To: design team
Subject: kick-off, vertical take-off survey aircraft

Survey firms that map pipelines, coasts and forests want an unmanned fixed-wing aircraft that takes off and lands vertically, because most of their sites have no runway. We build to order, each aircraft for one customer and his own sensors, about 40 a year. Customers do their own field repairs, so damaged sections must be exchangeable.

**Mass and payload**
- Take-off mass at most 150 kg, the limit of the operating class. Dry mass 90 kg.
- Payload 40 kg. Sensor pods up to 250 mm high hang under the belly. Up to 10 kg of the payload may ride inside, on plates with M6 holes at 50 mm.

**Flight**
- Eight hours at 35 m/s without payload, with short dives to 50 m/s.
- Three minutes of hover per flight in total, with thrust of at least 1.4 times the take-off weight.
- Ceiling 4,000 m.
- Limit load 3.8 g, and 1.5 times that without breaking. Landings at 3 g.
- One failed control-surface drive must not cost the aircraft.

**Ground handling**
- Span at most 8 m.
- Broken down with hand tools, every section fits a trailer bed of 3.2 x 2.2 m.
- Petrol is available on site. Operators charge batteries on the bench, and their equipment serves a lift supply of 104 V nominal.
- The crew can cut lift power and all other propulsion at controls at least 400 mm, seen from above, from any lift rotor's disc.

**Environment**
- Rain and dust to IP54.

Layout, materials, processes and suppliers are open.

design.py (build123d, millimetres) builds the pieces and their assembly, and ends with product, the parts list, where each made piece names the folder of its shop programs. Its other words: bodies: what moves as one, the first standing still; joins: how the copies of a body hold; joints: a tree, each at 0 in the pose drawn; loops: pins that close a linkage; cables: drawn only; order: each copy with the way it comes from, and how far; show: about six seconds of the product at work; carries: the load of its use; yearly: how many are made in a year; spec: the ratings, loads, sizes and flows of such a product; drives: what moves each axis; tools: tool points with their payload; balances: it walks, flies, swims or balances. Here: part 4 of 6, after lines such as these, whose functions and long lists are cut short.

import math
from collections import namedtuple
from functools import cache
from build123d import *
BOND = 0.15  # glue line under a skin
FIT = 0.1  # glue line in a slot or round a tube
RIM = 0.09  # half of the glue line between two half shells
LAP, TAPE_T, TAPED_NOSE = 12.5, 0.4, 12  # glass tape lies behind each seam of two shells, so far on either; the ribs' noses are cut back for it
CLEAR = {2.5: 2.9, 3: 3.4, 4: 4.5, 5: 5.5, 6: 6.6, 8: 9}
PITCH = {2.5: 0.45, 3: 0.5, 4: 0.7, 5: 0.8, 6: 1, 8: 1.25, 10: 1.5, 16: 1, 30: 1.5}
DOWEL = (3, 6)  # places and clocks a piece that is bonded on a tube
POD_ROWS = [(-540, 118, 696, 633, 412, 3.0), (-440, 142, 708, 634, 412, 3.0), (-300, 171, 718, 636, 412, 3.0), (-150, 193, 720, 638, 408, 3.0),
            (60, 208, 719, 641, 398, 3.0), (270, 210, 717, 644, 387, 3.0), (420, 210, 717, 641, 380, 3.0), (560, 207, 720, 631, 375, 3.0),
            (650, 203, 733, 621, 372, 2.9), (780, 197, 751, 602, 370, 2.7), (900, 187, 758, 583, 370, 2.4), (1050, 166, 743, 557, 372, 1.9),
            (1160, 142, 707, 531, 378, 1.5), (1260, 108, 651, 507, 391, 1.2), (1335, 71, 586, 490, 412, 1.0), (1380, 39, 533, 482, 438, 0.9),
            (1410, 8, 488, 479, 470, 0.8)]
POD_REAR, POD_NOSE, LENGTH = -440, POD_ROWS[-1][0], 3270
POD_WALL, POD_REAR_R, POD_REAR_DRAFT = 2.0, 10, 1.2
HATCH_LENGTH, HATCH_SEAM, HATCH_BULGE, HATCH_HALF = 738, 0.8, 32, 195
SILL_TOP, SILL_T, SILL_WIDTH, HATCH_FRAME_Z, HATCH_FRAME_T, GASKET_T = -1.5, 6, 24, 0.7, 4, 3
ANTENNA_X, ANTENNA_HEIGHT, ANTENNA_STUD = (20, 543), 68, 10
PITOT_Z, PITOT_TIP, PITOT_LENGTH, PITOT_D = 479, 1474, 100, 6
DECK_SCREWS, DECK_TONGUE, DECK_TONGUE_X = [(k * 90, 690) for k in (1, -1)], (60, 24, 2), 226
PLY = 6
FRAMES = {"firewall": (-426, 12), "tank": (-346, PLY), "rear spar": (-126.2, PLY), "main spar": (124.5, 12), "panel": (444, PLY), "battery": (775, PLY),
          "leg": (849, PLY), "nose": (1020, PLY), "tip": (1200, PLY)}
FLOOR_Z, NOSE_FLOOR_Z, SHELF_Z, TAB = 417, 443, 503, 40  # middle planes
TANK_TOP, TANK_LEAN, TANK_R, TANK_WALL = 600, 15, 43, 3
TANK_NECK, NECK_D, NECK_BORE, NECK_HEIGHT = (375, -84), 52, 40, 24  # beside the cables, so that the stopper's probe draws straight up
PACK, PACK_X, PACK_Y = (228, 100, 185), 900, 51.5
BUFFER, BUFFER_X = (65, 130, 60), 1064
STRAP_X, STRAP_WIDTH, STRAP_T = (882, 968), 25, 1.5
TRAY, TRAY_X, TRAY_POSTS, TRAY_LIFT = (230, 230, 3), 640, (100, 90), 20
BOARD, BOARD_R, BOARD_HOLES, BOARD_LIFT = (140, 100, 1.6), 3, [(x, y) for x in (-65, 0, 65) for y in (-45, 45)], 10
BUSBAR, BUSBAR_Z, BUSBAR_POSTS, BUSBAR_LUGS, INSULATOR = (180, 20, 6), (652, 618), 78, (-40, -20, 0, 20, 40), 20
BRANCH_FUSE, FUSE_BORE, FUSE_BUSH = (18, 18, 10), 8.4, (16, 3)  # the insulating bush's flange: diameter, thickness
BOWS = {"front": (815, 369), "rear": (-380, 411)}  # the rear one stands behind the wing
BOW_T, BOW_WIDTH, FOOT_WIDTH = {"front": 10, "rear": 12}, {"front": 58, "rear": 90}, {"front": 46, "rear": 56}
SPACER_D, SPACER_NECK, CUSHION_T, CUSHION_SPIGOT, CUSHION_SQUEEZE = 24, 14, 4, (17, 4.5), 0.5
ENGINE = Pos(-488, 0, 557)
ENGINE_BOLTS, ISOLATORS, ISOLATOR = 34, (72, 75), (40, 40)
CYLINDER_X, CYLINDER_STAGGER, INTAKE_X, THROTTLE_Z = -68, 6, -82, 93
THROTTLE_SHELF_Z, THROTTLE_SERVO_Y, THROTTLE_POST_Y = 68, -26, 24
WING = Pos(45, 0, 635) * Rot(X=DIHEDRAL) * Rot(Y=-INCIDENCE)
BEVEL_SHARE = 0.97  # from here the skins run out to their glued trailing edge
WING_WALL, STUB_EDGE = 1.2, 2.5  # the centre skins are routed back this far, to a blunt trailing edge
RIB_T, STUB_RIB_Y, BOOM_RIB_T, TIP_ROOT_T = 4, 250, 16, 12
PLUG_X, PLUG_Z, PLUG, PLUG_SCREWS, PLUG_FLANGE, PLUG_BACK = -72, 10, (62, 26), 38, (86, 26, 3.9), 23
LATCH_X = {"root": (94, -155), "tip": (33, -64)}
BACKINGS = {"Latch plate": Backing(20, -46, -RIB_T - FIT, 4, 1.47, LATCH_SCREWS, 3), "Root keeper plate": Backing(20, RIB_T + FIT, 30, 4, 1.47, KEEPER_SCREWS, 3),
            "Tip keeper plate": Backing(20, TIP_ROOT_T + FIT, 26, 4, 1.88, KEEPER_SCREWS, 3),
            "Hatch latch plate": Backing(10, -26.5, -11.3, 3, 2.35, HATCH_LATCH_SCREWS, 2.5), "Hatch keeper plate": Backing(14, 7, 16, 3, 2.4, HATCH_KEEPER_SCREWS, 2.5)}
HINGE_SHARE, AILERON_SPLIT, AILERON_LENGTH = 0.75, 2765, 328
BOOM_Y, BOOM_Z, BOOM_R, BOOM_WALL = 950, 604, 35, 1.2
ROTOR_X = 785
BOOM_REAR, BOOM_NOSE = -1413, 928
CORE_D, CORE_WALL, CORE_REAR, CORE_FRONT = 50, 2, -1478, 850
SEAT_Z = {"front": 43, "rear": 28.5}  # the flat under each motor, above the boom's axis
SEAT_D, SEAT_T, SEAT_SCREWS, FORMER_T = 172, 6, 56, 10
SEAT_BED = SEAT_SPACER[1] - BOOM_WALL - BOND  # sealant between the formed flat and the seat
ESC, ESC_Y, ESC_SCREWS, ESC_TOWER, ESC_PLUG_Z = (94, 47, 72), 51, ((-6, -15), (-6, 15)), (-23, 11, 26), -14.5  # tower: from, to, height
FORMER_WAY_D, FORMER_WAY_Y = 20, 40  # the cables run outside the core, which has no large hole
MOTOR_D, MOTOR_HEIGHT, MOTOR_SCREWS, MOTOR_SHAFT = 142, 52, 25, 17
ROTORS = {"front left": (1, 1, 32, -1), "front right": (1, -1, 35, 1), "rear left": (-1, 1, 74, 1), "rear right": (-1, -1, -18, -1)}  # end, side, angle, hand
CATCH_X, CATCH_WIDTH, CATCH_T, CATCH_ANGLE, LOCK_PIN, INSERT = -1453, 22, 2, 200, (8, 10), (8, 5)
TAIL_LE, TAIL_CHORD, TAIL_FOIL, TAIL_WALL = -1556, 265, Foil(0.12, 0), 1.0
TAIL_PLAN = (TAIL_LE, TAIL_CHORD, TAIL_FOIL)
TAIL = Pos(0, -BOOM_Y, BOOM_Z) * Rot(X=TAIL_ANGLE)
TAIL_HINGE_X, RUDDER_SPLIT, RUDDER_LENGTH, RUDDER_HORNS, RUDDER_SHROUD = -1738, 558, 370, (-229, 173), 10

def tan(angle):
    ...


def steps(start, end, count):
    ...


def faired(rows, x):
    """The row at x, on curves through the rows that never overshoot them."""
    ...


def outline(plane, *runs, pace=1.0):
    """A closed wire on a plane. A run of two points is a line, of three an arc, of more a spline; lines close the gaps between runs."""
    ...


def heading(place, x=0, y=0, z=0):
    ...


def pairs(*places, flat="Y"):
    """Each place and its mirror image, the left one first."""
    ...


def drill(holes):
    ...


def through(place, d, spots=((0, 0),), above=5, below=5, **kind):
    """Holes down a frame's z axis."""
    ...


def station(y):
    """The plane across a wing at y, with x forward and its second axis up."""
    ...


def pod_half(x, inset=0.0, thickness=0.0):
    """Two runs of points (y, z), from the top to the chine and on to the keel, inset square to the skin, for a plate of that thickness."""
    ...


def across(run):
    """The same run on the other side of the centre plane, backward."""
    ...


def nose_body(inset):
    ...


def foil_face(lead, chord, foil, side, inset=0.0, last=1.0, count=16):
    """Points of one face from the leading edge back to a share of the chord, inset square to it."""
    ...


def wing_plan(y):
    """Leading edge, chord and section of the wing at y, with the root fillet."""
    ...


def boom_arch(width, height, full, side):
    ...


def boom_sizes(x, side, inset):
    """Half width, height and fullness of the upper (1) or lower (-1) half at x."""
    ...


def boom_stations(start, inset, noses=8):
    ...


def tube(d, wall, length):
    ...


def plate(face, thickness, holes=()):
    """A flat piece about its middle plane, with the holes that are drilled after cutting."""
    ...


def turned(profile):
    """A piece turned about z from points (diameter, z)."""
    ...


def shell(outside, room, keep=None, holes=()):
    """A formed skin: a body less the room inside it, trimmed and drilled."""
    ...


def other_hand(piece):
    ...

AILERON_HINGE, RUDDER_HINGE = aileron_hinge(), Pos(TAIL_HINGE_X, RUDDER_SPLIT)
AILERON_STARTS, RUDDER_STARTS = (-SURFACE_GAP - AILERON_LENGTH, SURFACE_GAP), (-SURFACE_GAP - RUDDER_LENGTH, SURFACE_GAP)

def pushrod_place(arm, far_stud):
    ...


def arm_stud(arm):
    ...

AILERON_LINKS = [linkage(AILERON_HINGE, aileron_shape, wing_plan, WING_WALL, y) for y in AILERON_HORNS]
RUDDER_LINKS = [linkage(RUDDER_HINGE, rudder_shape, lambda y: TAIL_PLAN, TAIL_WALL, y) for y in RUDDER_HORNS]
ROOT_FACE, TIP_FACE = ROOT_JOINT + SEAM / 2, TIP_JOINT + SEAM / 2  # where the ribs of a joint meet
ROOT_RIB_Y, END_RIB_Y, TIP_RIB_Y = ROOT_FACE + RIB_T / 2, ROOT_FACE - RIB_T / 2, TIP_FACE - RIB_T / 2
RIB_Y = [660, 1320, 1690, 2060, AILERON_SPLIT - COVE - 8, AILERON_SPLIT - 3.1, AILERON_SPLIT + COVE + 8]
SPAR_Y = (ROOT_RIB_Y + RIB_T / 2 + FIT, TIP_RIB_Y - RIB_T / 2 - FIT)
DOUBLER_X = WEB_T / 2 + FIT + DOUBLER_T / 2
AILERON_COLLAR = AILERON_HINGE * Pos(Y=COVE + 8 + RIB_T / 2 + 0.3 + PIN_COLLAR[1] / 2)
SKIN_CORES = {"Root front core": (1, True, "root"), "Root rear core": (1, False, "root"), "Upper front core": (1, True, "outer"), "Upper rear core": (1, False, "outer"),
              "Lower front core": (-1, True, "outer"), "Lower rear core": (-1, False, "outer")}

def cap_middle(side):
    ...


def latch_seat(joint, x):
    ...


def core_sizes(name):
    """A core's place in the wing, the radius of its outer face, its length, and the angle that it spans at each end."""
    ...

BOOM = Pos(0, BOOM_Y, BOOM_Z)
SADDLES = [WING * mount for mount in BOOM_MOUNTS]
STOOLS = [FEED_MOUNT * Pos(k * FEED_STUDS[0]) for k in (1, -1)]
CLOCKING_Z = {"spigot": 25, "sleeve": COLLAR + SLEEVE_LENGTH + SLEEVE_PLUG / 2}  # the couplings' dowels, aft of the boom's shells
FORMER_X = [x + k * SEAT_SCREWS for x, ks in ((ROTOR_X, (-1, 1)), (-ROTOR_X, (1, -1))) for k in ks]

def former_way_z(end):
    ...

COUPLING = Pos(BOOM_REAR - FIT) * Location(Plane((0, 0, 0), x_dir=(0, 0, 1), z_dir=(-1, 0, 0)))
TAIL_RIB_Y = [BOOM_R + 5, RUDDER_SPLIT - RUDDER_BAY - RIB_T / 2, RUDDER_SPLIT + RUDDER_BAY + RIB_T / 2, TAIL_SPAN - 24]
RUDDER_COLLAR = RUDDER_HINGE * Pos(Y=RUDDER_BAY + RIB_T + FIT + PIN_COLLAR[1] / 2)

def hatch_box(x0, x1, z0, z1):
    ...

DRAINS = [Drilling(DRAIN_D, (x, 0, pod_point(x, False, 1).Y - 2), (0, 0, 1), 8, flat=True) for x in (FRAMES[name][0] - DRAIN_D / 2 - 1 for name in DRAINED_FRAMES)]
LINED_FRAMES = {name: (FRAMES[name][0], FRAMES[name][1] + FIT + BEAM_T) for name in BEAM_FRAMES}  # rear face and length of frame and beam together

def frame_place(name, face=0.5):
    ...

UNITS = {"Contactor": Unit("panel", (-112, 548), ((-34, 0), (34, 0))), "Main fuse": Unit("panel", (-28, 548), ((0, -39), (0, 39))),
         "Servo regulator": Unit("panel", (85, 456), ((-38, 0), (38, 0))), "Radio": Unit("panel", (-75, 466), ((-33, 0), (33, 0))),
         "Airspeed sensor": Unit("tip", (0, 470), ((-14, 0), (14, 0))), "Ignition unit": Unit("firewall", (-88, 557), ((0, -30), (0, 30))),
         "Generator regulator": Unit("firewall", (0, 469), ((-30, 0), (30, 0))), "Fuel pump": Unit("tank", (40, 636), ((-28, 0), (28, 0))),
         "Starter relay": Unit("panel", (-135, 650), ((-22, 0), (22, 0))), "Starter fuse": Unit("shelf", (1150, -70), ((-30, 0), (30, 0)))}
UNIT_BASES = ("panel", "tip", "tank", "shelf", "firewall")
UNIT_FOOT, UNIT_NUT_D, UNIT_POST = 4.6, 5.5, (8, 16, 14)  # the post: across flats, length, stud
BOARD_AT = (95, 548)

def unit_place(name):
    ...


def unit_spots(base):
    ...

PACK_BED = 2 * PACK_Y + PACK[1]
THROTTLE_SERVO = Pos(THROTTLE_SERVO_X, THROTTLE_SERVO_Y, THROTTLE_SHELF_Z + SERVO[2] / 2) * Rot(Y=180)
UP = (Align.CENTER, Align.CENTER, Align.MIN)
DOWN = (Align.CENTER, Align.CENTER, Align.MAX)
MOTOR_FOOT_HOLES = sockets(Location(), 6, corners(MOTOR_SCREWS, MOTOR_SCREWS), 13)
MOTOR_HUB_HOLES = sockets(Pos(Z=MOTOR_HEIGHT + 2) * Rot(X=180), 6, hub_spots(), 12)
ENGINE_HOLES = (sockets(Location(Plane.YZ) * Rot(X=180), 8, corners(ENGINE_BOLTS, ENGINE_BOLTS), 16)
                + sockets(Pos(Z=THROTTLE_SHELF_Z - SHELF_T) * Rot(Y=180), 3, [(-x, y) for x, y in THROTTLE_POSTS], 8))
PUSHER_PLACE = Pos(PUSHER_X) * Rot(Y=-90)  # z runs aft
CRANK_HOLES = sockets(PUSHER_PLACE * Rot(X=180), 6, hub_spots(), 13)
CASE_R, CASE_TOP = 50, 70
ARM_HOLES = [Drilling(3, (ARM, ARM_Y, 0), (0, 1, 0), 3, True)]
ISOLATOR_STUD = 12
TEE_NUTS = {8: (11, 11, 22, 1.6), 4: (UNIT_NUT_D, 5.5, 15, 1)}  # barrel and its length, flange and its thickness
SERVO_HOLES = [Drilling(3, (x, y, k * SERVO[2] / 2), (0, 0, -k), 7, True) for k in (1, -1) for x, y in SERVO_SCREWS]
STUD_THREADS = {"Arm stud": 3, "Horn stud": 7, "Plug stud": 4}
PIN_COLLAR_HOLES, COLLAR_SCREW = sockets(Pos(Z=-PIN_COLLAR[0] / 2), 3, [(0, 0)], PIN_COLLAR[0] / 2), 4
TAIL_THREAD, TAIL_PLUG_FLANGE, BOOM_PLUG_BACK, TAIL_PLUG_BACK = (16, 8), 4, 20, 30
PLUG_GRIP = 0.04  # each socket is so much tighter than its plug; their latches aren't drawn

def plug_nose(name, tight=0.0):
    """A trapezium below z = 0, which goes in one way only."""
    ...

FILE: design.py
def make_antenna():
    return turned([(0, -ANTENNA_STUD), (10, -ANTENNA_STUD), (10, 0), (34, 0), (34, 4), (27, 9), (22, ANTENNA_HEIGHT - 3), (18, ANTENNA_HEIGHT), (0, ANTENNA_HEIGHT)])


LINK_ANTENNA, LINK_ANTENNA_AT = (12, 100, 3), (-30, 455)
PITOT_NIPPLES, STATIC_HOLES = (1.6, 8), (1, 36)  # off the axis and length; diameter and distance from the tip


def make_link_antenna():
    return cased(LINK_ANTENNA)


def make_pitot_tube():
    """Its two passages are drawn only at their mouths"""
    with BuildPart() as probe:
        add(turned([(0, 0), (PITOT_D, 0), (PITOT_D, PITOT_LENGTH - 3), (PITOT_D - 2.5, PITOT_LENGTH), (2, PITOT_LENGTH), (2, PITOT_LENGTH - 20), (0, PITOT_LENGTH - 20)]))
        with PolarLocations(PITOT_NIPPLES[0], 2):
            Cylinder(1, PITOT_NIPPLES[1], align=DOWN)
        with PolarLocations(PITOT_D / 2, 4), Locations(Pos(Z=PITOT_LENGTH - STATIC_HOLES[1]) * Rot(Y=90)):
            Hole(STATIC_HOLES[0] / 2, 1)
    return probe.part


DIP_TUBE, LEVEL_PROBE, NIPPLE_R, NIPPLE = 60, 195, 12, 18

def make_tank_stopper():
    """z = 0 is the top of the tank's neck; a bead catches under its rim."""
    seal, under = NECK_BORE + 1.6, -TANK_WALL - 0.3
    with BuildPart() as stopper:
        add(turned([(0, 4), (48, 4), (48, 0), (seal, 0), (seal, under), (NECK_BORE + 3, under), (NECK_BORE + 3, -6), (NECK_BORE - 1, -12), (NECK_BORE - 10, -12),
                    (NECK_BORE - 10, -4), (0, -4)][::-1]))
        with PolarLocations(NIPPLE_R, 3):
            Cylinder(3, NIPPLE, align=UP)
            with Locations((0, 0, NIPPLE - 6)):
                Cylinder(4.5, 6)  # the hoses' clips
        Cylinder(3, DIP_TUBE, align=DOWN)
        with Locations((10, 0, 0)):
            Cylinder(3, LEVEL_PROBE, align=DOWN)
    return stopper.part


# ---- Boxes

def foot_holes(spots, height):
    """Counterbored for M4 screws, down to the unit's foot."""
    return through(Location(), CLEAR[4], spots, UNIT_FOOT, 0) + through(Location(), 8, spots, height, -UNIT_FOOT)


def cased(size, screws=(), posts=(), socket=None):
    """A unit standing on z = 0, with holes for its screws, and terminal posts (x, y) or a plug's socket on top."""
    with BuildPart() as unit:
        with BuildSketch():
            RectangleRounded(*size[:2], 4)
        extrude(amount=size[2])
        chamfer(unit.edges().group_by(Axis.Z)[-1], 1.5)
        if posts:
            with Locations([(x, y, size[2]) for x, y in posts]):
                Cylinder(5, POST_HEIGHT, align=UP)
        if socket:
            add(PLUG_SOCKETS[socket] * plug_nose(socket, PLUG_GRIP), mode=Mode.SUBTRACT)
        if screws:
            drill(foot_holes(screws, size[2]))
    return unit.part


POST_HEIGHT, PANEL_NUT = 8, 8
UNIT_SIZES = {"Ignition unit": (56, 80, 30), "Generator regulator": (84, 52, 34), "Fuel pump": (72, 36, 34), "Main fuse": (36, 90, 26), "Servo regulator": (88, 48, 22),
              "Radio": (80, 56, 24), "Airspeed sensor": (40, 24, 14), "Starter relay": (56, 30, 36), "Starter fuse": (72, 26, 20)}
STARTER_POSTS = {"Starter relay": ((-9, 0), (9, 0)), "Starter fuse": ((-15, 0), (15, 0))}
FUSE_POSTS, CONTACTOR_POSTS, CONTACTOR_HEIGHT, PACK_POLES = ((0, -28), (0, 28)), ((0, -13), (0, 13)), 56, 11
ESC_CASE, ESC_FINS, ESC_FAN = 20, (1.5, 4), (42, 10)  # depth of the case; thickness and pitch of the fins; diameter and height of the fans
PLUG_SOCKETS = {"Pack plug": Pos(-96, 0, PACK[2]) * Rot(Z=90), "Buffer plug": Pos(22, 0, BUFFER[2]) * Rot(Z=90), "Generator plug": Pos(Z=UNIT_SIZES["Generator regulator"][2]),
                **{name: Location(Plane((x, 0, -ESC_PLUG_Z), x_dir=(0, 1, 0), z_dir=(k, 0, 0))) for name, x, k in zip(("Supply plug", "Motor plug"), ESC_TOWER, (-1, 1))}}
AUTOPILOT, AUTOPILOT_PAD = (56, 92, 30), 4


def unit(name, posts=(), socket=None):
    return cased(UNIT_SIZES[name], UNITS[name].screws, posts, socket)


def make_speed_controller():
    """z runs down from the seat, x away from the wing. 0.03 m2 of fins under its fans shed the 150 W of hover at 40 K."""
    (length, width, height), (start, end, tower), fan_z = ESC, ESC_TOWER, ESC[2] - ESC_FAN[1]
    with BuildPart() as controller:
        with Locations((start, 0, 0)):
            Box(end - start, width, tower, align=(Align.MIN, Align.CENTER, Align.MIN))
        with BuildSketch(Plane.XY.offset(tower)):
            SlotOverall(length, width)
        extrude(amount=ESC_CASE)
        with BuildSketch(Plane.XY.offset(tower + ESC_CASE)):
            with GridLocations(ESC_FINS[1], 0, 23, 1):
                Rectangle(ESC_FINS[0], width)
            SlotOverall(length - 1, width - 1, mode=Mode.INTERSECT)
        extrude(amount=fan_z - tower - ESC_CASE)
        with BuildSketch(Plane.XY.offset(fan_z)):
            with GridLocations(length - width, 0, 2, 1):
                Circle(ESC_FAN[0] / 2)
                Circle(ESC_FAN[0] / 2 - 1.5, mode=Mode.SUBTRACT)
                Circle(8)
                with PolarLocations(13.5, 5):
                    Rectangle(13, 4)
        extrude(amount=ESC_FAN[1])
        add([PLUG_SOCKETS[name] * plug_nose(name, PLUG_GRIP) for name in ("Supply plug", "Motor plug")], mode=Mode.SUBTRACT)
        drill(foot_holes(ESC_SCREWS, height))
    return controller.part


def make_ignition_unit():
    return unit("Ignition unit")


def make_generator_regulator():
    return unit("Generator regulator", socket="Generator plug")


def make_starter_relay():
    return unit("Starter relay", STARTER_POSTS["Starter relay"])


def make_starter_fuse():
    return unit("Starter fuse", STARTER_POSTS["Starter fuse"])


def make_fuel_pump():
    return unit("Fuel pump")


def make_main_fuse():
    return unit("Main fuse", FUSE_POSTS)


def make_servo_regulator():
    return unit("Servo regulator")


def make_airspeed_sensor():
    return unit("Airspeed sensor")


def make_lift_battery():
    return cased(PACK, socket="Pack plug")


def make_buffer_battery():
    return cased(BUFFER, socket="Buffer plug")


def make_radio():
    return unit("Radio")


def make_autopilot():
    return cased(AUTOPILOT)


def make_contactor():
    with BuildPart() as contactor:
        with BuildSketch():
            SlotOverall(82, 30)
        extrude(amount=11)
        Cylinder(27, CONTACTOR_HEIGHT, align=UP)
        with Locations([(x, y, CONTACTOR_HEIGHT) for x, y in CONTACTOR_POSTS]):
            Cylinder(5, POST_HEIGHT, align=UP)
        drill(foot_holes(UNITS["Contactor"].screws, CONTACTOR_HEIGHT))
    return contactor.part


def make_autopilot_pad():
    with BuildSketch() as face:
        RectangleRounded(AUTOPILOT[0] - 6, AUTOPILOT[1] - 6, 5)
        RectangleRounded(AUTOPILOT[0] - 30, AUTOPILOT[1] - 34, 5, mode=Mode.SUBTRACT)
    return plate(face.sketch, AUTOPILOT_PAD)


def strap(width, height):
    """A webbing loop round a bundle of that section, with its buckle on top; z runs across the webbing."""
    with BuildPart() as loop:
        with BuildSketch():
            RectangleRounded(width + 2 * STRAP_T, height + 2 * STRAP_T, STRAP_T)
            with Locations((0, height / 2 + 3)):
                Rectangle(36, 6)
            Rectangle(width, height, mode=Mode.SUBTRACT)
        extrude(amount=STRAP_WIDTH / 2, both=True)
    return loop.part


def make_battery_strap():
    return strap(PACK_BED, PACK[2] + PLY)


def make_buffer_strap():
    return strap(BUFFER[1], BUFFER[2] + PLY)


def standoff(d, thread, length):
    """A post that is tapped right through, from z = 0 upward."""
    with BuildPart() as post:
        with BuildSketch():
            RegularPolygon(d / 2, 6, major_radius=False)
            Circle(thread / 2, mode=Mode.SUBTRACT)
        extrude(amount=length)
    return post.part


def make_board_spacer():
    return standoff(5.5, 3, BOARD_LIFT)


def make_unit_post():
    """z = 0 is the shoulder over its stud."""
    across_flats, length, stud = UNIT_POST
    with BuildPart() as post:
        add(standoff(across_flats, 4, length))
        with Locations((0, 0, -stud)):
            Cylinder(2, stud + length / 2, align=UP)
    return post.part


def make_busbar_insulator():
    return standoff(16, 5, INSULATOR)


LUG_EYE = 2.4


def make_cable_lug():
    return tube(16, 4.8, LUG_EYE)


def make_fuse_lug():
    return tube(16, (16 - FUSE_BORE) / 2, LUG_EYE)


def make_branch_fuse():
    """It lies between busbar and lug."""
    with BuildPart() as fuse:
        Box(*BRANCH_FUSE, align=UP)
        Hole(FUSE_BORE / 2)
    return fuse.part


def make_fuse_bush():
    """Its flange parts washer and lug, and its sleeve runs through lug and fuse: the live screw touches neither, so the fuse is the only way to the lug."""
    (flange, thickness), sleeve, reach = FUSE_BUSH, FUSE_BORE - 2 * FIT, LUG_EYE + BRANCH_FUSE[2] - 0.4
    return turned([(6.2, -reach), (sleeve - 0.6, -reach), (sleeve, 0.3 - reach), (sleeve, 0), (flange, 0), (flange, thickness), (6.2, thickness)])


def make_leg_cushion():
    """z = 0 lies on the bow; it is drawn as thick as it is when free."""
    (d, length), top = CUSHION_SPIGOT, CUSHION_T + CUSHION_SQUEEZE
    return turned([(SPACER_NECK, -length), (d - 1, -length), (d + 0.3, 1 - length), (d + 0.3, 0), (SPACER_D, 0), (SPACER_D, top), (SPACER_NECK, top)])


def make_tray_post():
    return standoff(10, 6, TRAY_LIFT)


# ---- Seam tapes: they are laid wet, and the shells are closed on them. Each is drawn as it lies

def lap(run):
    """Points along the first LAP of a shell's section, from its rim."""
    curve = Edge.make_spline(run, parameters=list(range(len(run))))
    return [curve.position_at(length / curve.length) for length in steps(0, LAP, 5)]


def tape_section(plane, halves, wall):
    """halves(inset) gives the sections of the two shells, each from the seam."""
    (a, b), (c, d) = ([lap(run) for run in halves(wall + BOND + depth)] for depth in (0, TAPE_T))
    return outline(plane, a[::-1], b, d[::-1], c)


def tape(*runs, holes=()):
    """Lofted through each run of sections."""
    with BuildPart() as strip:
        add([Solid.make_loft(run) for run in runs])
        if holes:
            drill(holes)
    return strip.part


def edge_tape(plan, wall, ys):
    """Inside a leading edge."""
    return tape([tape_section(station(y), lambda inset: [foil_face(*plan(y), side, inset, BEVEL_SHARE) for side in (1, -1)], wall) for y in ys])


@cache
def make_left_wing_tape():
    return edge_tape(wing_plan, WING_WALL, steps(*SPAR_Y, 8))


def make_right_wing_tape():
    return other_hand(make_left_wing_tape())


@cache
def make_left_centre_tape():
    return edge_tape(wing_plan, WING_WALL, steps(STUB_RIB_Y + RIB_T / 2 + FIT, END_RIB_Y - RIB_T / 2 - FIT, 10))


def make_right_centre_tape():
    return other_hand(make_left_centre_tape())


def make_tail_tape():
    return edge_tape(lambda y: TAIL_PLAN, TAIL_WALL, (TAIL_RIB_Y[0], TAIL_RIB_Y[-1]))


@cache
def make_left_boom_tape():
    def section(x):
        return tape_section(Plane.YZ.offset(x), lambda inset: [boom_arch(*boom_sizes(x, side, inset), side) for side in (1, -1)], BOOM_WALL)

    return tape(*([section(x) for x in run] for run in boom_stations(BOOM_REAR + 10, BOOM_WALL, 6)))


def make_right_boom_tape():
    return other_hand(make_left_boom_tape())


def pod_tape(upper, first, last, holes=()):
    def halves(x, inset):
        back, side = pod_half(x, inset)
        run = back if upper else side[::-1]
        return run, across(run)[::-1]

    return tape([tape_section(Plane.YZ.offset(x), lambda inset: halves(x, inset), POD_WALL) for x in steps(first, last, round((last - first) / 30))], holes=holes)


def make_keel_tape():
    return pod_tape(False, FRAMES["firewall"][0], 1302, DRAINS)


def make_rear_spine_tape():
    return pod_tape(True, FRAMES["firewall"][0], ANTENNA_X[0] - 12)


def make_front_spine_tape():
    return pod_tape(True, ANTENNA_X[0] + 12, DECK_TONGUE_X - DECK_TONGUE[0] / 2 - 2)


def make_stern_tape():
    def halves(inset):
        return [[Vector(POD_REAR + inset + y * tan(POD_REAR_DRAFT), k * y) for y in steps(0, 2 * LAP, 3)] for k in (1, -1)]

    _, top, _, belly, _ = faired(POD_ROWS, POD_REAR)
    return tape([tape_section(Plane.XY.offset(z), halves, POD_WALL) for z in (belly + POD_REAR_R + 2, top - POD_REAR_R - 2)])


def make_nose_tape():
    """Round the belly from sill to sill, half in the pod's sides and half in the nose cone."""
    seam = HATCH_LENGTH + HATCH_SEAM + RIM
    return shell(nose_body(POD_WALL + BOND), nose_body(POD_WALL + BOND + TAPE_T), hatch_box(seam - 11, seam + 11, -300, SILL_TOP - SILL_T - FIT))


# ---- Standard fasteners: the origin is under the head, or in its top face if it is countersunk, and the shank points to -z. Every screw without a lock nut has a nylon locking patch

HEADS = {"ISO4762": {3: (5.5, 3, 2.5), 4: (7, 4, 3), 5: (8.5, 5, 4), 6: (10, 6, 5), 8: (13, 8, 6)},
         "ISO7380": {2.5: (4.7, 1.4, 1.5), 3: (5.7, 1.65, 2), 4: (7.6, 2.2, 2.5), 5: (9.5, 2.75, 3), 6: (10.5, 3.3, 4)},
         "ISO10642": {3: (6.7, 1.86, 2), 6: (13.4, 3.72, 4)}}


@cache
def screw(standard, d, length):
    across_head, height, key = HEADS[standard][d]
    top = 0 if standard == "ISO10642" else height
    head = {"ISO4762": [(d, 0), (across_head, 0), (across_head, 0.9 * height), (0.9 * across_head, height)],
            "ISO7380": [(d, 0), (across_head, 0), (across_head, 0.15 * height), (0.9 * across_head, 0.4 * height), (1.2 * key, height)],
            "ISO10642": [(d, -height), (across_head, 0)]}[standard]
    with BuildPart() as piece:
        add(turned([(0, -length), (0.8 * d, -length), (d, 0.12 * d - length), *head, (0, top)]))
        with BuildSketch(Plane.XY.offset(top)):
            RegularPolygon(key / 2, 6, major_radius=False)
        extrude(amount=-0.55 * height, mode=Mode.SUBTRACT)
    return piece.part


def set_screw(d, length):
    with BuildPart() as piece:
        add(turned([(0, -length), (0.7 * d, -length), (d, 0.15 * d - length), (d, 0), (0, 0)]))
        with BuildSketch():
            RegularPolygon(d / 4, 6, major_radius=False)
        extrude(amount=-d / 2, mode=Mode.SUBTRACT)
    return piece.part


def dowel(d, length):
    return turned([(0, 0), (0.8 * d, 0), (d, 0.1 * d), (d, length - 0.1 * d), (0.8 * d, length), (0, length)])


WASHERS = {5: (5.3, 15, 1.2), 6: (6.4, 12, 1.6), 8: (8.4, 24, 2)}  # those on plywood are of the large series


def washer(d):
    bore, outside, thickness = WASHERS[d]
    return tube(outside, (outside - bore) / 2, thickness)


def make_horn_nut():
    return standoff(5.5, 3, 4)


def make_antenna_nut():
    return standoff(16, 10, 5)


def make_panel_nut():
    return standoff(24, 16, PANEL_NUT)


# ================================================================ Places

FLIP, ALONG_Y, ALONG_X, AFT = Rot(X=180), Rot(X=-90), Location(Plane.YZ), Rot(Y=-90)
BOOMS = [BOOM, Pos(0, -BOOM_Y, BOOM_Z)]
LINKS = [(WING, link) for link in AILERON_LINKS] + [(TAIL, link) for link in RUDDER_LINKS]
# Hinge line, start and length of each surface: inner and outer aileron, lower and upper ruddervator
SURFACES = [(WING * AILERON_HINGE, y, AILERON_LENGTH) for y in AILERON_STARTS] + [(TAIL * RUDDER_HINGE, y, RUDDER_LENGTH) for y in RUDDER_STARTS]
SEATS = [Pos(end * ROTOR_X, side * BOOM_Y, BOOM_Z + SEAT_Z[name.split()[0]] + SEAT_BED) for name, (end, side, _, _) in ROTORS.items()]
MOTORS = [seat * Pos(Z=SEAT_T) for seat in SEATS]
CONTROLLERS = [seat * Pos(Y=ESC_Y) * Rot(Z=0 if seat.position.X > 0 else 180) * FLIP for seat in SEATS]
BELLS = [motor * Rot(Z=angle) for motor, (_, _, angle, _) in zip(MOTORS, ROTORS.values())]
HUBS = [bell * Pos(Z=MOTOR_HEIGHT + 2) for bell in BELLS]
PUSHER = ENGINE * PUSHER_PLACE
CYLINDERS = [ENGINE * Location(Plane((CYLINDER_X + k * CYLINDER_STAGGER, k * (CASE_R + 4), 0), x_dir=(k, 0, 0), z_dir=(0, k, 0))) for k in (1, -1)]
THROTTLE, THROTTLE_ARM = (ENGINE * Pos(at) * AFT for at in ((INTAKE_X, THROTTLE_SERVO_Y, THROTTLE_Z), THROTTLE_SERVO.position))
THROTTLE_STUDS = [arm_stud(THROTTLE_ARM), arm_stud(THROTTLE)]
PLUG_FRAME_Y = ROOT_FACE + RIB_T + FIT + RIB_T / 2
PLUGS = [WING * Location(station(ROOT_FACE + k * (RIB_T + FIT))) * Pos(PLUG_X, PLUG_Z) * turn for k, turn in ((-1, FLIP), (1, Location()))]  # socket, plug
LATCH_SEATS = [WING * latch_seat(joint, x) for joint in ("root", "tip") for x in LATCH_X[joint]]
BOOM_PLUG = COUPLING * Pos(Z=BOOM_REAR - CORE_REAR)
TAIL_PLUG = BOOM_PLUG * Pos(Z=TAIL_PLUG_FLANGE)
LOCK_PIN_TOP = math.sqrt((BOOM_R - CATCH_T) ** 2 - (LOCK_PIN[0] / 2 - 0.05) ** 2)  # its rim bears in the curve of the catch
COLLARS = [WING * AILERON_COLLAR, TAIL * RUDDER_COLLAR]
# Bushes for the two controllers' cables and the tail's lead, with their collars toward the wing
FORMER_BUSHES = [Pos(way * (ROTOR_X - SEAT_SCREWS - FORMER_T / 2), k * FORMER_WAY_Y, former_way_z(end)) * Rot(Y=-90 * way) for end, way, k in (("front", 1, 1), ("rear", -1, 1), ("rear", -1, -1))]
PANEL, BOARD_PLACE = frame_place("panel", 1), frame_place("panel", 1) * Pos(*BOARD_AT, BOARD_LIFT)
BUSBARS = [PANEL * Pos(0, z, INSULATOR + BUSBAR[2]) for z in BUSBAR_Z]  # their front faces: plus, minus
BRANCHES = [BUSBARS[0] * Pos(y) for y in BUSBAR_LUGS if y]
FUSE_LUGS, TERMINALS = [place * Pos(Z=BRANCH_FUSE[2]) for place in BRANCHES], BUSBARS[:1] + [BUSBARS[1] * Pos(y) for y in BUSBAR_LUGS]
FUSE_WASHERS = [place * Pos(Z=LUG_EYE + FUSE_BUSH[1]) for place in FUSE_LUGS]
BOW_PLACES = [Pos(x, 0, top) for x, top in BOWS.values()]
UNDER_BOWS = [place * Pos(Z=-BOW_T[end]) for place, end in zip(BOW_PLACES, BOWS)]
FLOOR, NOSE_FLOOR, SHELF = (z + PLY / 2 for z in (FLOOR_Z, NOSE_FLOOR_Z, SHELF_Z))
PACKS = [Pos(PACK_X, k * PACK_Y, FLOOR) for k in (1, -1)]
PACK_PLUGS, BUFFER_PLUG = [pack * PLUG_SOCKETS["Pack plug"] for pack in PACKS], Pos(BUFFER_X, 0, NOSE_FLOOR) * PLUG_SOCKETS["Buffer plug"]
STOPPER = Pos(*TANK_NECK, TANK_TOP + NECK_HEIGHT)
GENERATOR_PLUG = unit_place("Generator regulator") * PLUG_SOCKETS["Generator plug"]


def copies(piece, places):
    return [place * piece for place in places]


def spread(places, spots, z=0.0):
    return [place * Pos(x, y, z) for place in places for x, y in spots]


def from_below(places, spots, z=0.0):
    """Screws that go up each frame's z axis, with their heads at z."""
    return [place * FLIP for place in spread(places, spots, z)]


def on_booms(*places):
    return [boom * place for place in places for boom in BOOMS]


def ribs(panel, *ys):
    return pairs(*(panel * Location(station(y)) for y in ys), flat="Z")


def spanwise(panel, x, y, z=0.0):
    return pairs(panel * Pos(x, y, z) * ALONG_Y)


def linked(part, flat):
    return pairs(*(panel * getattr(link, part) for panel, link in LINKS), flat=flat)


def behind(name, spots, z=0.0):
    return from_below([frame_place(name, 0)], spots, z)


def backings(name, *seats):
    return pairs(*(seat * Pos(Z=-BACKINGS[name].sunk - BACKINGS[name].thick / 2) for seat in seats), flat="X")


def skin_cores(name):
    return pairs(WING * core_sizes(name)[0], flat="X")


def liner_place(name):
    return Pos(LINED_FRAMES[name][0] + LINED_FRAMES[name][1] / 2) * ALONG_X


def locating_pins():
    """Each with its z outward: those of the formers, the spigot, the saddles, the tail's sleeve and the stools."""
    sunk = Pos(Z=CORE_D / 2 - CORE_WALL)
    return (on_booms(*(Pos(x) * FLIP * sunk for x in FORMER_X), COUPLING * Pos(Z=CLOCKING_Z["spigot"]) * ALONG_Y * sunk) + pairs(*(saddle * ALONG_Y * sunk for saddle in SADDLES))
            + spanwise(TAIL, COUPLING.position.X - CLOCKING_Z["sleeve"], BOOM_R - FIT - DOWEL[1]) + pairs(*(stool * ALONG_Y * sunk for stool in STOOLS)))


def unit_nuts():
    return (behind("panel", unit_spots("panel") + DECK_SCREWS) + behind("tip", unit_spots("tip")) + behind("tank", unit_spots("tank"))
            + from_below([Pos(Z=SHELF - PLY)], unit_spots("shelf")) + spread([frame_place("firewall", 1)], unit_spots("firewall")))


COVERS = [panel * link.cover for panel, link in LINKS]
SERVOS = [panel * link.servo for panel, link in LINKS]
CAPS, DOUBLER = [WING * cap_middle(side) for side in (1, -1)], WING * Pos(DOUBLER_X) * ALONG_X


# ================================================================ Bill of pieces

WHITE, BLACK, BRIGHT = "white paint", "black paint", "aluminium"
ALLOY, SPAR_ALLOY, SHEET_ALLOY, STAINLESS = "aluminium 6061-T6", "aluminium 7075-T6", "aluminium 5052-H32", "stainless steel 304"
SIDES = {1: "Left", 2: "Right"}


def made(material, finish, *names):
    return {name: {"folder": name.lower().replace(" ", "_"), "material": material, "finish": finish} for name in names}


def handed(*names):
    return [f"{side} {name}" for name in names for side in SIDES.values()]


def numbers(vector):
    return [round(v, 4) for v in Vector(vector)]


def thread(d, start, end, male=False):
    return {"male": male, "d": d, "pitch": PITCH[d], "from": numbers(start), "to": numbers(end)}


def tapped(holes):
    return [thread(h.d, h.at, Vector(h.at) + Vector(h.way) * h.depth) for h in holes if h.tapped]


def along_z(d, start, end, male=False):
    return [thread(d, (0, 0, start), (0, 0, end), male)]


def bought(name, finish, material, grams, threads=()):
    return {"bought": name, "finish": finish, "material": material, "grams": grams, **({"threads": list(threads)} if threads else {})}


MOTOR = "brushless outrunner motor 142 x 52, 28S, 60 rpm/V, 16 kW at peak, with Hall sensors, IP54"
TWIN = "petrol motor, 290 cm3 two-stroke flat twin, 18 kW, with silencers, carburettor, dry-break fuel coupling and potted 400 W starter-generator"
SERVO_NAME = "sealed CAN servo 40 x 20, 24 V 2.4 A, 7 N m, steel gears, with a keyed plug"
PANEL_THREAD = along_z(16, 0, -16, True)
PIECES = {
    **made("FR4", WHITE, *handed("pod side"), "Deck", "Service door"),  # woven glass in flame-retardant epoxy, laid up in moulds: petrol doesn't attack it
    **made("PC", WHITE, *handed("upper skin", "lower skin", "centre upper skin", "centre lower skin", "outer tail skin", "inner tail skin"), "Hatch", "Nose cone",
           "Boom upper shell", "Boom lower shell", "Top upper skin", "Top lower skin"),
    **made("PA6", WHITE, *handed("tip"), "Inner aileron", "Outer aileron", "Ruddervator"),
    **made("HDPE", "white plastic", "Tank"),
    **made("plywood", "plywood", "Firewall", "Tank frame", "Rear spar frame", "Main spar frame", "Panel frame", "Battery frame", "Leg frame", "Nose frame", "Tip frame",
           "Payload floor", "Battery floor", "Nose floor", "Avionics shelf", "Hatch sill", "Hatch frame", "Centre rib", "Spar web", "Rear spar",
           *(f"Wing rib {k + 1}" for k in range(len(RIB_Y))), "Tip root rib", "Rear boom ring", "Front boom ring", "Tail nose rib", "Tail web", "Top rib",
           "Root spar", "Deck former"),
    **made("plywood", WHITE, "Tail rib"),
    **made("foam", "black foam", "Hatch gasket", "Tank pad", "Autopilot pad", "Front tank liner", "Rear tank liner"),
    **made("foam", "#d9cf9e foam", *SKIN_CORES),
    **made("rubber NBR", "black rubber", "Cable seal"),
    **made(SPAR_ALLOY, BRIGHT, "Spar cap", "Main joiner", "Rear joiner", "Boom rib", "Boom saddle", "Boom core", "Boom yoke", "Torque arm", "Tail spar"),
    **made(SPAR_ALLOY, WHITE, "Front bow", "Rear bow"),
    **made(ALLOY, BRIGHT, "Longeron", "Leg plate", "Front leg spacer", "Rear leg spacer", "Payload tray", "Throttle shelf", "Main spar block", "Rear spar block", "Centre end rib", "Root rib",
           "Tip rib", "Web doubler", "Front payload beam", "Rear payload beam", "Hinge lug", "Nut strip", "Front motor former", "Rear motor former", "Boom post", "Hub plate",
           "Spar seat", "Tail joiner", "Tail rear joiner", "Plug frame", "Deck tongue", "Aileron tube", "Ruddervator tube", "Tongue keeper", "Seat spacer", "Plug stool", *BACKINGS),
    **made(ALLOY, "grey anodised aluminium", "Main sleeve", "Rear sleeve", "Tip joiner"),
    **made(ALLOY, WHITE, "Tail socket", "Socket cap", "Pitot sleeve", "Coupling spigot"),
    **made(ALLOY, "black anodised aluminium", "Motor seat", "Coupling sleeve"),
    **made(ALLOY, "#6e1410 anodised aluminium", "Engine mount"),
    **made(SHEET_ALLOY, "black anodised aluminium", "Servo cover"),
    **made(SHEET_ALLOY, BRIGHT, "Horn", "Coupling catch"),
    **made(STAINLESS, "stainless steel", "Heat shield", "Aileron pin", "Ruddervator pin", "Lock pin"),
    **made("copper", "orange paint", "Busbar"),  # insulating epoxy, masked under lugs and fuses
    **made("FR4", "green plastic", "Power board"),
    "Motor stator": bought(MOTOR, "dark grey paint", "steel", 980, tapped(MOTOR_FOOT_HOLES)),
    "Motor winding": bought(MOTOR, "copper", "copper", 520),
    "Motor bearing": bought(MOTOR, "steel", "steel", 40),
    "Motor bell": bought(MOTOR, BRIGHT, "aluminium", 820, tapped(MOTOR_HUB_HOLES)),
    "Clockwise rotor": bought("carbon propeller 40 x 13 inch, clockwise", "#26262a plastic", "carbon fibre", 330),
    "Anticlockwise rotor": bought("carbon propeller 40 x 13 inch, anticlockwise", "#26262a plastic", "carbon fibre", 330),
    "Pusher": bought("composite pusher propeller 32 x 18 inch", "#e4e4e2 plastic", "carbon fibre", 420),
    "Speed controller": bought("CAN motor controller 28S 200 A, with fins, two fans and two keyed sockets, all IP54", "black anodised aluminium", "aluminium", 420),
    "Supply plug": bought("keyed IP54 latching plug, 2 x 200 A (8 mm contacts) and CAN", "black plastic", "PA6", 45),
    "Motor plug": bought("keyed IP54 latching plug, 3 x 200 A (8 mm contacts) and 6 signal contacts", "black plastic", "PA6", 58),
    "Engine case": bought(TWIN, "#3a3a3c paint", "aluminium", 3400, tapped(ENGINE_HOLES)),
    "Engine cylinder": bought(TWIN, BLACK, "aluminium", 1150),
    "Engine silencer": bought(TWIN, "blackened steel", "steel", 420),
    "Engine intake": bought(TWIN, "#3d2018 paint", "aluminium", 380),
    "Engine throttle": bought(TWIN, BRIGHT, "brass", 25, tapped(ARM_HOLES)),
    "Engine crank": bought(TWIN, "blackened steel", "steel", 2900, tapped(CRANK_HOLES)),
    "Isolator": bought("rubber bobbin mount 40 x 40, M8 stud and socket", "black rubber", "rubber", 95, along_z(8, 0, -ISOLATOR_STUD, True) + along_z(8, ISOLATOR[1], ISOLATOR[1] - 11)),
    **{name: bought(f"pronged tee nut M{d}", "zinc steel", "steel", grams, along_z(d, TEE_NUTS[d][3], -TEE_NUTS[d][1])) for name, d, grams in (("Tee nut", 8, 8), ("Unit nut", 4, 2))},
    "Servo": bought(SERVO_NAME, "black anodised aluminium", "aluminium", 78, tapped(SERVO_HOLES)),
    "Servo arm": bought(SERVO_NAME, BRIGHT, "aluminium", 7, tapped(ARM_HOLES)),
    "Pushrod": bought("M3 pushrod with two rod ends, 78 between centres", "stainless steel", "steel", 8),
    **{name: bought(f"shoulder screw 4 x 5.4, M3 x {length}", "stainless steel", "steel", 1, along_z(3, 0, -length, True)) for name, length in STUD_THREADS.items()},
    "Hinge bush": bought("flanged polymer bush 3 x 4.5 x 5", "grey plastic", "PA6", 0.1),
    "Pin collar": bought("shaft collar 3 x 10 x 6, tapped M3", BRIGHT, "aluminium", 1.1, tapped(PIN_COLLAR_HOLES)),
    "Wing latch": bought("over-centre draw latch clip with spring loop and safety catch, 70 long", "stainless steel", "steel", 32),
    "Wing latch keeper": bought("keeper plate for a 70 long draw latch", "stainless steel", "steel", 5),
    "Hatch latch": bought("over-centre draw latch clip with spring loop and safety catch, 42 long", "stainless steel", "steel", 9),
    "Hatch latch keeper": bought("keeper plate for a 42 long draw latch", "stainless steel", "steel", 2),
    "Thread insert": bought("key-locking thread insert M5 in M8, 5 long", "stainless steel", "steel", 1.1, along_z(INSERT[0], 0, INSERT[1], True) + along_z(5, 0, INSERT[1])),
    "Wing socket": bought("keyed IP54 blind-mate socket, 4 x 200 A (8 mm contacts), 4 x 10 A and 8 signal contacts", "black plastic", "PA6", 85),
    "Wing plug": bought("keyed IP54 blind-mate plug, 4 x 200 A (8 mm contacts), 4 x 10 A and 8 signal contacts", "black plastic", "PA6", 85),
    "Boom socket": bought("keyed IP54 right-angle blind-mate socket, 4 x 200 A (8 mm contacts), 2 x 10 A and 6 signal contacts", "black plastic", "PA6", 105),
    "Boom feed plug": bought("keyed IP54 floating blind-mate plug, 4 x 200 A (8 mm contacts), 2 x 10 A and 6 signal contacts", "black plastic", "PA6", 105),
    "Boom plug": bought("keyed IP54 8-way socket M16, 5 A a contact, on a 50 flange", "black plastic", "PA6", 24, along_z(TAIL_THREAD[0], TAIL_PLUG_FLANGE, TAIL_PLUG_FLANGE + TAIL_THREAD[1], True)),
    "Tail plug": bought("keyed IP54 8-way plug with M16 ring, 5 A a contact", "black plastic", "PA6", 16, along_z(TAIL_THREAD[0], 0, TAIL_THREAD[1] + 1)),
    "Firewall bush": bought("silicone cable grommet 26 x 21 x 36", "black rubber", "silicone", 9),
    "Mount grommet": bought("silicone edge grommet for 6 mm plate, 340 long", "black rubber", "silicone", 9),
    "Tail bush": bought("cable grommet 12 x 9.5 x 5", "black rubber", "rubber EPDM", 0.5),
    "Hose bush": bought("NBR grommet 12 x 8 x 6", "black rubber", "rubber NBR", 0.8),
    "Former bush": bought("silicone cable grommet 20 x 17 x 10", "black rubber", "silicone", 1.5),
    "Stop button": bought("latching stop button M16, 30 V 3 A, two poles, normally closed", "red plastic", "PA6", 22, PANEL_THREAD),
    **{name: bought("key switch M16, 30 V 3 A", "stainless steel", "steel", 30, PANEL_THREAD) for name in ("Arming switch", "Engine switch")},
    "Fuel filler": bought("self-sealing refuelling valve M16", BRIGHT, "aluminium", 20, PANEL_THREAD),
    "Fuel vent": bought("tank vent with roll-over valve M16", BRIGHT, "aluminium", 16, PANEL_THREAD),
    "Payload socket": bought("keyed 8-way panel socket M16, 5 A, with sealing cap", "black plastic", "PA6", 18, PANEL_THREAD),
    "Antenna": bought("helical GNSS stub antenna, M10 base", "black plastic", "ABS", 35, along_z(10, 0, -ANTENNA_STUD, True)),
    "Link antenna": bought("flat dipole antenna 2.4 GHz, 100 x 12", "black plastic", "ABS", 6),
    "Pitot tube": bought("pitot-static probe 6 x 100, with four static holes and two nipples", "stainless steel", "steel", 12),
    "Tank stopper": bought("NBR tank stopper 40, with dip tube, level probe and three nipples with hose clips", "black rubber", "rubber NBR", 95),
    "Fuel pump": bought("petrol pump 12 V 1 A with filter", "dark grey paint", "aluminium", 180),
    "Ignition unit": bought("twin ignition unit 12 V 1 A, IP54", BRIGHT, "aluminium", 210),
    "Generator regulator": bought("CAN generator regulator 24 V 15 A with 80 A starter drive and a keyed socket, IP54", "black anodised aluminium", "aluminium", 290),
    "Generator plug": bought("keyed IP54 latching plug, 3 x 90 A", "black plastic", "PA6", 20),
    "Starter fuse": bought("slow bolt-down fuse 32 V 60 A in its covered holder", "black plastic", "PA6", 40),
    "Starter relay": bought("sealed relay 24 V 100 A, normally open, coil 12 V 0.3 A", "black plastic", "PA6", 85),
    "Unit post": bought("hexagon spacer M4 x 16 with a stud of 14", "stainless steel", "steel", 7, along_z(4, 0, -UNIT_POST[2], True) + along_z(4, UNIT_POST[1], UNIT_POST[1] / 2)),
    "Leg cushion": bought("flanged polyurethane bush 14 x 17, flange 24 x 4.5, 80 Shore A", "black rubber", "rubber", 2),
    **{name: bought(f"woven glass tape 25 x 0.4, {length} long, laid in epoxy", "#d8dcc8 fabric", "fabric", round(0.016 * length)) for names, length in (
        (handed("wing tape"), 2805), (handed("centre tape"), 225), (handed("boom tape"), 2335), (["Tail tape"], 1015), (["Keel tape"], 1725), (["Rear spine tape"], 435),
        (["Front spine tape"], 160), (["Stern tape"], 270), (["Nose tape"], 310)) for name in names},
    "Contactor": bought("DC contactor 150 V 600 A with precharge, coil 24 V 0.25 A", "black plastic", "PA6", 430),
    "Main fuse": bought("fuse 150 V 630 A in its covered holder", "black plastic", "PA6", 150),
    "Branch fuse": bought("bolt-down terminal fuse 150 V 200 A, bore 8.4", "grey plastic", "ceramic", 12),
    "Fuse bush": bought("insulating steatite shoulder bush for M6, sleeve 8.2 x 12, flange 16 x 3", "white plastic", "ceramic", 2),
    "Fuse lug": bought("crimp lug M8 with insulating boot", "tin", "copper", 4),
    "Servo regulator": bought("servo and CAN hub 24 V 30 A, with a current limit at each outlet and a 5 V 3 A regulator", "blue anodised aluminium", "aluminium", 140),
    "Airspeed sensor": bought("CAN airspeed and static pressure sensor 5 V", "black plastic", "ABS", 14),

    "Lift battery": bought("lithium pack 14S 52 V 28 Ah 30C with protection, thermistor, cell monitor and touch-proof socket", "dark grey plastic", "lithium cells", 7600),
    "Pack plug": bought("keyed latching anti-spark plug, 2 x 400 A, 800 A for a minute, and CAN", "orange plastic", "PA6", 110),
    "Buffer battery": bought("lithium pack 6S 22 V 8 Ah 15C with protection and thermistor", "blue plastic", "lithium cells", 1000),
    "Buffer plug": bought("keyed plug, 2 x 90 A and 2 x 30 A", "yellow plastic", "PA6", 20),
    "Radio": bought("data link radio 5 V 1 A with a cut-off output", BRIGHT, "aluminium", 130),
    "Autopilot": bought("autopilot 5 V with two supply inputs, two GNSS receivers, inertial units, compass and barometer", "orange anodised aluminium", "aluminium", 170),
    "Battery strap": bought("webbing strap 25 with buckle, 900 long", "black fabric", "fabric", 45),
    "Buffer strap": bought("webbing strap 25 with buckle, 500 long", "black fabric", "fabric", 28),
    "Board spacer": bought("hexagon spacer M3 x 10", "brass", "brass", 1.6, along_z(3, 0, BOARD_LIFT)),
    "Busbar insulator": bought("busbar insulator M5 x 20", "red plastic", "bakelite", 12, along_z(5, 0, INSULATOR)),
    "Cable lug": bought("crimp lug M6 with insulating boot", "tin", "copper", 4),
    "Tray post": bought("hexagon spacer M6 x 20", BRIGHT, "aluminium", 3, along_z(6, 0, TRAY_LIFT)),
    **{name: bought("large washer ISO 7093 M8", "zinc steel", "steel", 6) for name in ("Main spar washer", "Leg washer")},
    "Rear spar washer": bought("large washer ISO 7093 M5", "zinc steel", "steel", 1.5),
    **{name: {"bought": size} for size, names in {
        "ISO4762 M4x10": ["Controller screw", "Unit screw"], "ISO4762 M5x16": ["Rear spar bolt"], "ISO4762 M6x35": ["Rotor bolt"],
        "ISO4762 M6x40": ["Pusher bolt"], "ISO4762 M6x55": ["Boom bolt"], "ISO4762 M8x20": ["Engine bolt"], "ISO4762 M8x30": ["Mount bolt", "Main spar bolt"],
        "ISO4762 M8x55": ["Leg bolt"], "ISO7380 M2.5x8": ["Hatch screw"], "ISO7380 M3x6": ["Board screw"], "ISO7380 M3x8": ["Cover screw", "Door screw", "Servo screw", "Shelf screw", "Latch screw"],
        "ISO7380 M3x10": ["Spacer screw"], "ISO7380 M4x12": ["Deck screw"], "ISO7380 M5x10": ["Coupling screw"], "ISO7380 M5x12": ["Insulator screw", "Catch screw"],
        "ISO7380 M5x16": ["Seat screw"], "ISO7380 M6x10": ["Terminal screw"], "ISO7380 M6x12": ["Tray screw"], "ISO7380 M6x25": ["Fuse screw"],
        "ISO10642 M3x8": ["Connector screw"], "ISO10642 M3x10": ["Socket screw"], "ISO10642 M6x16": ["Motor screw"], "ISO7089 M6": ["Terminal washer"], "ISO4035 M16x1": ["Panel nut"],
        "ISO10511 M3": ["Horn nut"], "ISO4026 M3x4": ["Collar screw"], "ISO4026 M6x10": ["Payload plug"], "ISO4035 M10": ["Antenna nut"],
        "ISO2338 3x6": ["Locating pin"], "ISO2338 6x60": ["Cross pin"], "ISO2338 8x50": ["Tip pin", "Tail pin"]}.items() for name in names},
}


def some(name, count=1, first=0):
    return [f"{name}-{first + k + 1}" for k in range(count)]


def each(*names):
    return [f"{name}-1" for name in names]


def side_of(s, name, count=1, first=0):
    """Copies on the left (s = 1) or the right (2)."""
    return [f"{name}-{2 * (first + k) + s}" for k in range(count)]


def own(s, *names):
    """The one copy of each on that side; a name in small letters is a handed piece."""
    return [f"{SIDES[s]} {name}-1" if name.islower() else f"{name}-{s}" for name in names]


# ================================================================ Joins

def joined(kind, these, those):
    return [[a, b, kind] for a in these for b in those]


def glued(these, those):
    return joined("glue", these, those)


WING_RIBS = [f"Wing rib {k + 1}" for k in range(len(RIB_Y))]
SURFACE_PIECES = [("Inner aileron", 0), ("Outer aileron", 0), ("Ruddervator", 0), ("Ruddervator", 1)]


def surface_copy(s, k):
    return side_of(s, SURFACE_PIECES[k][0], 1, SURFACE_PIECES[k][1])


def hinge_tube(s, k):
    return side_of(s, "Aileron tube" if k < 2 else "Ruddervator tube", 1, k % 2)


UPPER_CORES, LOWER_CORES = ([name for name, (side, *_) in SKIN_CORES.items() if side == k] for k in (1, -1))


POD_TAPES = ["Keel tape", "Rear spine tape", "Front spine tape", "Stern tape", "Nose tape"]
UNIT_NUTS = dict(zip(UNIT_BASES, (some("Unit nut", 12), some("Unit nut", 2, 12), some("Unit nut", 2, 14), some("Unit nut", 2, 16), some("Unit nut", 4, 18))))
UNIT_SCREWS = dict(zip(UNIT_BASES, (some("Unit screw", 10), some("Unit screw", 2, 10), some("Unit screw", 2, 12), some("Unit screw", 2, 14), some("Unit screw", 4, 16))))


def side_joins(s):
    wing_ribs, tail_ribs, nose_ribs = own(s, "Root rib", "Boom rib", *WING_RIBS, "Tip rib"), side_of(s, "Tail rib", 4), side_of(s, "Tail nose rib", 5)
    formers = side_of(s, "Front motor former", 2) + side_of(s, "Rear motor former", 2)
    rings, saddles, arms, caps = own(s, "Rear boom ring", "Front boom ring"), side_of(s, "Boom saddle", 2), side_of(s, "Torque arm", 2), side_of(s, "Spar cap", 2)
    stools, boom_tapes = side_of(s, "Plug stool", 2), [f"{name}-{s}" for name in handed("boom tape")]
    located = formers + own(s, "Coupling spigot") + saddles + own(s, "Coupling sleeve") + stools
    return [
        *glued(own(s, "Longeron"), each("Firewall", "Tank frame", "Rear spar frame", "Main spar frame", "Panel frame")),
        *glued(own(s, "pod side"), each("Firewall", "Tank frame", "Rear spar frame", "Main spar frame", "Panel frame", "Battery frame", "Leg frame", "Nose frame", "Tip frame",
                                       "Hatch sill", "Nose cone", *POD_TAPES) + own(s, "Hatch latch plate")),
        *glued(each("Hatch"), own(s, "Hatch keeper plate")),
        *glued(each("Main joiner"), own(s, "Main spar block", "Centre rib", "Centre end rib") + arms),
        *glued(each("Rear joiner"), own(s, "Rear spar block", "Centre rib", "Centre end rib") + arms),
        *glued(each("Main spar frame"), own(s, "Main spar block")),
        *glued(each("Rear spar frame"), own(s, "Rear spar block")),
        *([arm, pin, "press"] for arm, pin in zip(arms, side_of(s, "Cross pin", 2))),
        *glued(arms[1:], own(s, "Centre end rib", "centre upper skin", "centre lower skin")),
        *glued(own(s, "centre upper skin", "centre lower skin"), own(s, "Centre rib", "Centre end rib")),
        *glued(side_of(s, "Latch plate", 2), own(s, "centre upper skin", "Centre end rib")),
        *glued(side_of(s, "Root keeper plate", 2), own(s, "upper skin", "Root rib")),
        *glued(side_of(s, "Latch plate", 2, 2), own(s, "upper skin", "Tip rib")),
        *glued(side_of(s, "Tip keeper plate", 2), own(s, "tip", "Tip root rib")),
        *glued(own(s, "Spar web", "upper skin", "lower skin"), wing_ribs),
        *(own(s, *halves) + ["glue"] for halves in (("upper skin", "lower skin"), ("centre upper skin", "centre lower skin"), ("outer tail skin", "inner tail skin"),
                                                    ("Boom upper shell", "Boom lower shell"))),
        *glued(own(s, "wing tape"), own(s, "upper skin", "lower skin")),
        *glued(own(s, "centre tape"), own(s, "centre upper skin", "centre lower skin")),
        *glued(own(s, "Tail tape"), own(s, "outer tail skin", "inner tail skin")),
        *glued(boom_tapes, own(s, "Boom upper shell", "Boom lower shell") + rings),
        *glued(caps, own(s, "Spar web", "Web doubler", "Boom rib", "Wing rib 1")),
        *glued(own(s, "upper skin"), caps[:1] + own(s, *UPPER_CORES)),
        *glued(own(s, "lower skin"), caps[1:] + own(s, *LOWER_CORES)),
        *(join for name, (*_, span) in SKIN_CORES.items() for join in glued(own(s, name), own(s, *(WING_RIBS[:1] if span == "root" else WING_RIBS[1:4])))),
        *glued(own(s, "Web doubler"), own(s, "Spar web", "Root rib", "Wing rib 1", "Boom rib")),
        *glued(own(s, "Root spar"), own(s, "Root rib", "Wing rib 1", "Boom rib", "upper skin", "lower skin")),
        *glued(own(s, "Rear spar"), own(s, *WING_RIBS[1:], "upper skin", "lower skin")),
        *glued(own(s, "Main sleeve"), own(s, "Root rib", "Wing rib 1", "Boom rib")),
        *glued(own(s, "Rear sleeve"), own(s, "Root rib", "Wing rib 1")),
        *glued(own(s, "Root rib"), own(s, "Plug frame")),
        *glued(own(s, "Boom rib"), side_of(s, "Boom yoke", 2)),
        *glued(own(s, "Hinge lug"), own(s, "Wing rib 6")),
        *glued(own(s, "Pin collar"), own(s, "Wing rib 7")),
        *glued(own(s, "lower skin"), side_of(s, "Nut strip", 4)),
        *glued(own(s, "Tip root rib"), own(s, "tip", "Tip joiner", "Tip pin")),
        *(join for k in range(4) for join in glued(surface_copy(s, k), hinge_tube(s, k) + side_of(s, "Horn", 1, k))),
        *(join for k in range(4) for join in joined("press", hinge_tube(s, k), side_of(s, "Hinge bush", 2, 2 * k))),
        *glued(own(s, "Boom core"), formers + rings + saddles + stools + own(s, "Coupling spigot")),
        *(join for k, n in enumerate((s, s + 2)) for j, spacer in enumerate(some("Seat spacer", 4, 4 * n - 4)) for join in glued([spacer], [formers[2 * k + (j in (0, 3)) ^ k]])),
        *([piece, pin, "press"] for piece, pin in zip(located, side_of(s, "Locating pin", len(located)))),
        *([former, bush, "press"] for former, bush in zip((formers[0], formers[2], formers[2]), side_of(s, "Former bush", 3))),
        *joined("press", own(s, "Boom core"), side_of(s, "Tail bush", 1, 1)),
        *(join for n in (s, s + 2) for join in joined("press", [f"Speed controller-{n}"], [f"Supply plug-{n}", f"Motor plug-{n}"])),
        *glued(own(s, "Boom upper shell"), formers + rings + own(s, "Coupling spigot")),
        *glued(own(s, "Boom lower shell"), rings + own(s, "Coupling spigot")),
        *glued(own(s, "Coupling spigot"), own(s, "Boom plug")),
        *joined("snap", own(s, "Coupling catch"), own(s, "Coupling sleeve")),
        *glued(own(s, "Tail socket"), own(s, "Coupling sleeve", "Socket cap", "Spar seat", "Tail pin")),
        *joined("press", own(s, "Tail socket"), own(s, "Tail bush")),
        *glued(own(s, "Tail spar"), tail_ribs + nose_ribs + own(s, "Spar seat") + each("Tail joiner")),
        *glued(own(s, "outer tail skin", "inner tail skin"), tail_ribs + nose_ribs + own(s, "Tail web")),
        *glued(own(s, "Tail web"), nose_ribs),
        *glued(own(s, "Tail pin"), tail_ribs[:1]),
        *glued(each("Tail rear joiner"), tail_ribs[3:]),
        *glued(side_of(s, "Pin collar", 1, 1), tail_ribs[2:3]),
        *glued(side_of(s, "Hinge lug", 1, 1), nose_ribs[2:3]),
        *glued(own(s, "inner tail skin"), side_of(s, "Nut strip", 4, 4)),
        *glued(own(s, "Top rib"), each("Tail joiner", "Tail rear joiner", "Top upper skin", "Top lower skin")),
        *joined("press", own(s, "Lift battery"), own(s, "Pack plug")),
    ]


JOINS = [
    *side_joins(1), *side_joins(2),
    *glued(each("Left pod side"), each("Right pod side")),
    *glued(each("Top upper skin"), each("Top lower skin")),
    *glued(["Leg plate-1"], each("Battery frame", "Leg frame")),
    *glued(["Leg plate-2"], each("Firewall", "Tank frame")),
    *glued(each("Payload floor"), each("Panel frame", "Battery frame")),
    *glued(each("Battery floor"), each("Battery frame", "Leg frame", "Nose frame")),
    *glued(each("Nose floor", "Avionics shelf"), each("Nose frame", "Tip frame")),
    *glued(each("Hatch sill"), each("Battery frame", "Nose frame", "Tip frame", "Hatch gasket", "Tongue keeper")),
    *glued(each("Nose tape"), each("Nose cone")),
    *glued(each("Keel tape"), each("Firewall", "Main spar frame", "Panel frame", "Battery frame")),
    *glued(each("Rear spine tape"), each("Firewall", "Rear spar frame")),
    *glued(each("Front spine tape"), each("Main spar frame")),
    *glued(each("Left pod side"), some("Nut strip", 4, 16)),
    *glued(each("Hatch"), each("Hatch frame")),
    *glued(each("Deck"), each("Deck former", "Deck tongue")),
    *glued(each("Tip frame"), each("Link antenna")),
    *glued(each("Front tank liner"), each("Main spar frame", "Front payload beam")),
    *glued(each("Rear tank liner"), each("Rear spar frame", "Rear payload beam")),
    *glued(each("Pitot sleeve"), each("Nose cone", "Pitot tube")),
    *glued(each("Firewall"), each("Heat shield")),
    *glued(each("Tank frame"), some("Tank pad", 2)),
    *glued(each("Panel frame"), some("Tank pad", 2, 2) + each("Cable seal")),
    *glued(each("Autopilot pad"), each("Avionics shelf", "Autopilot")),
    *glued(each("Front payload beam"), each("Main spar frame", "Left pod side", "Right pod side")),
    *glued(each("Rear payload beam"), each("Rear spar frame", "Left pod side", "Right pod side")),
    *joined("press", each("Firewall"), some("Tee nut", 4)),
    *(join for base, plate in zip(UNIT_BASES, each("Panel frame", "Tip frame", "Tank frame", "Avionics shelf", "Firewall")) for join in joined("press", [plate], UNIT_NUTS[base])),
    *(join for k, bow in enumerate(each("Front bow", "Rear bow")) for join in joined("press", [bow], some("Leg cushion", 4, 4 * k) + some("Leg cushion", 4, 8 + 4 * k))),
    *joined("press", each("Generator regulator"), each("Generator plug")),
    *([frame, bush, "press"] for frame, bush in zip(each("Main spar frame", "Rear spar frame", "Tank frame"), some("Hose bush", 3))),
    *joined("press", each("Buffer battery"), each("Buffer plug")),
    *joined("press", each("Firewall"), some("Firewall bush", 2)),
    *joined("press", each("Engine mount"), each("Mount grommet")),
    *joined("press", each("Tank"), each("Tank stopper")),
    # The straps are buckled
    *joined("tie", some("Battery strap", 2), some("Lift battery", 2) + each("Battery floor")),
    *joined("tie", each("Buffer strap"), each("Buffer battery", "Nose floor")),
]


# ================================================================ Axes

ROTOR_PIECES = ["Clockwise rotor-1", "Anticlockwise rotor-1", "Anticlockwise rotor-2", "Clockwise rotor-2"]
CONTROLS = [f"{side} {name}" for name in ("inner aileron", "outer aileron", "lower ruddervator", "upper ruddervator") for side in ("left", "right")] + ["throttle"]
THROWS = [20] * 4 + [25] * 4 + [37.5]
PIVOTS = pairs(*(hinge * Pos(Y=y + length / 2) for hinge, y, length in SURFACES), flat="Z") + [THROTTLE]
ARMS, RODS = linked("arm", "Z") + [THROTTLE_ARM], linked("rod", "Y") + [pushrod_place(THROTTLE_ARM, THROTTLE_STUDS[1])]
BODIES, JOINTS, LOOPS, DRIVES = {"frame": []}, [], [], []


def hinge(name, on, place, axis, **more):
    return {"name": name, "type": "hinge", "on": on, "moves": name, "at": numbers(place.position), "axis": numbers(heading(place, **{axis: 1})), **more}


# A rotor lifts 370 N at 3700 rpm with 17 N m and 600 N at 4700 rpm with 28 N m: all four, 1.6 times the weight at take-off.
# That takes 78 V of back-EMF and 9 V in winding and controller, of the 89 V that the packs hold at 680 A
for k, (name, (*_, hand)) in enumerate(ROTORS.items()):
    BODIES[f"{name} rotor"] = [f"Motor bell-{k + 1}", ROTOR_PIECES[k], f"Hub plate-{k + 1}", *some("Rotor bolt", 6, 6 * k)]
    JOINTS.append(hinge(f"{name} rotor", "frame", HUBS[k], "z"))
    DRIVES.append({"joint": f"{name} rotor", "by": [f"Motor stator-{k + 1}", f"Motor bell-{k + 1}"], "rated": 23, "peak": 31, "speed": 6 * 4700})
BODIES["pusher"] = ["Engine crank-1", "Pusher-1", "Hub plate-5", *some("Pusher bolt", 6)]
JOINTS.append(hinge("pusher", "frame", PUSHER, "z"))
DRIVES.append({"joint": "pusher", "by": each("Engine case", "Engine crank"), "rated": 22, "peak": 26, "speed": 6 * 7000})
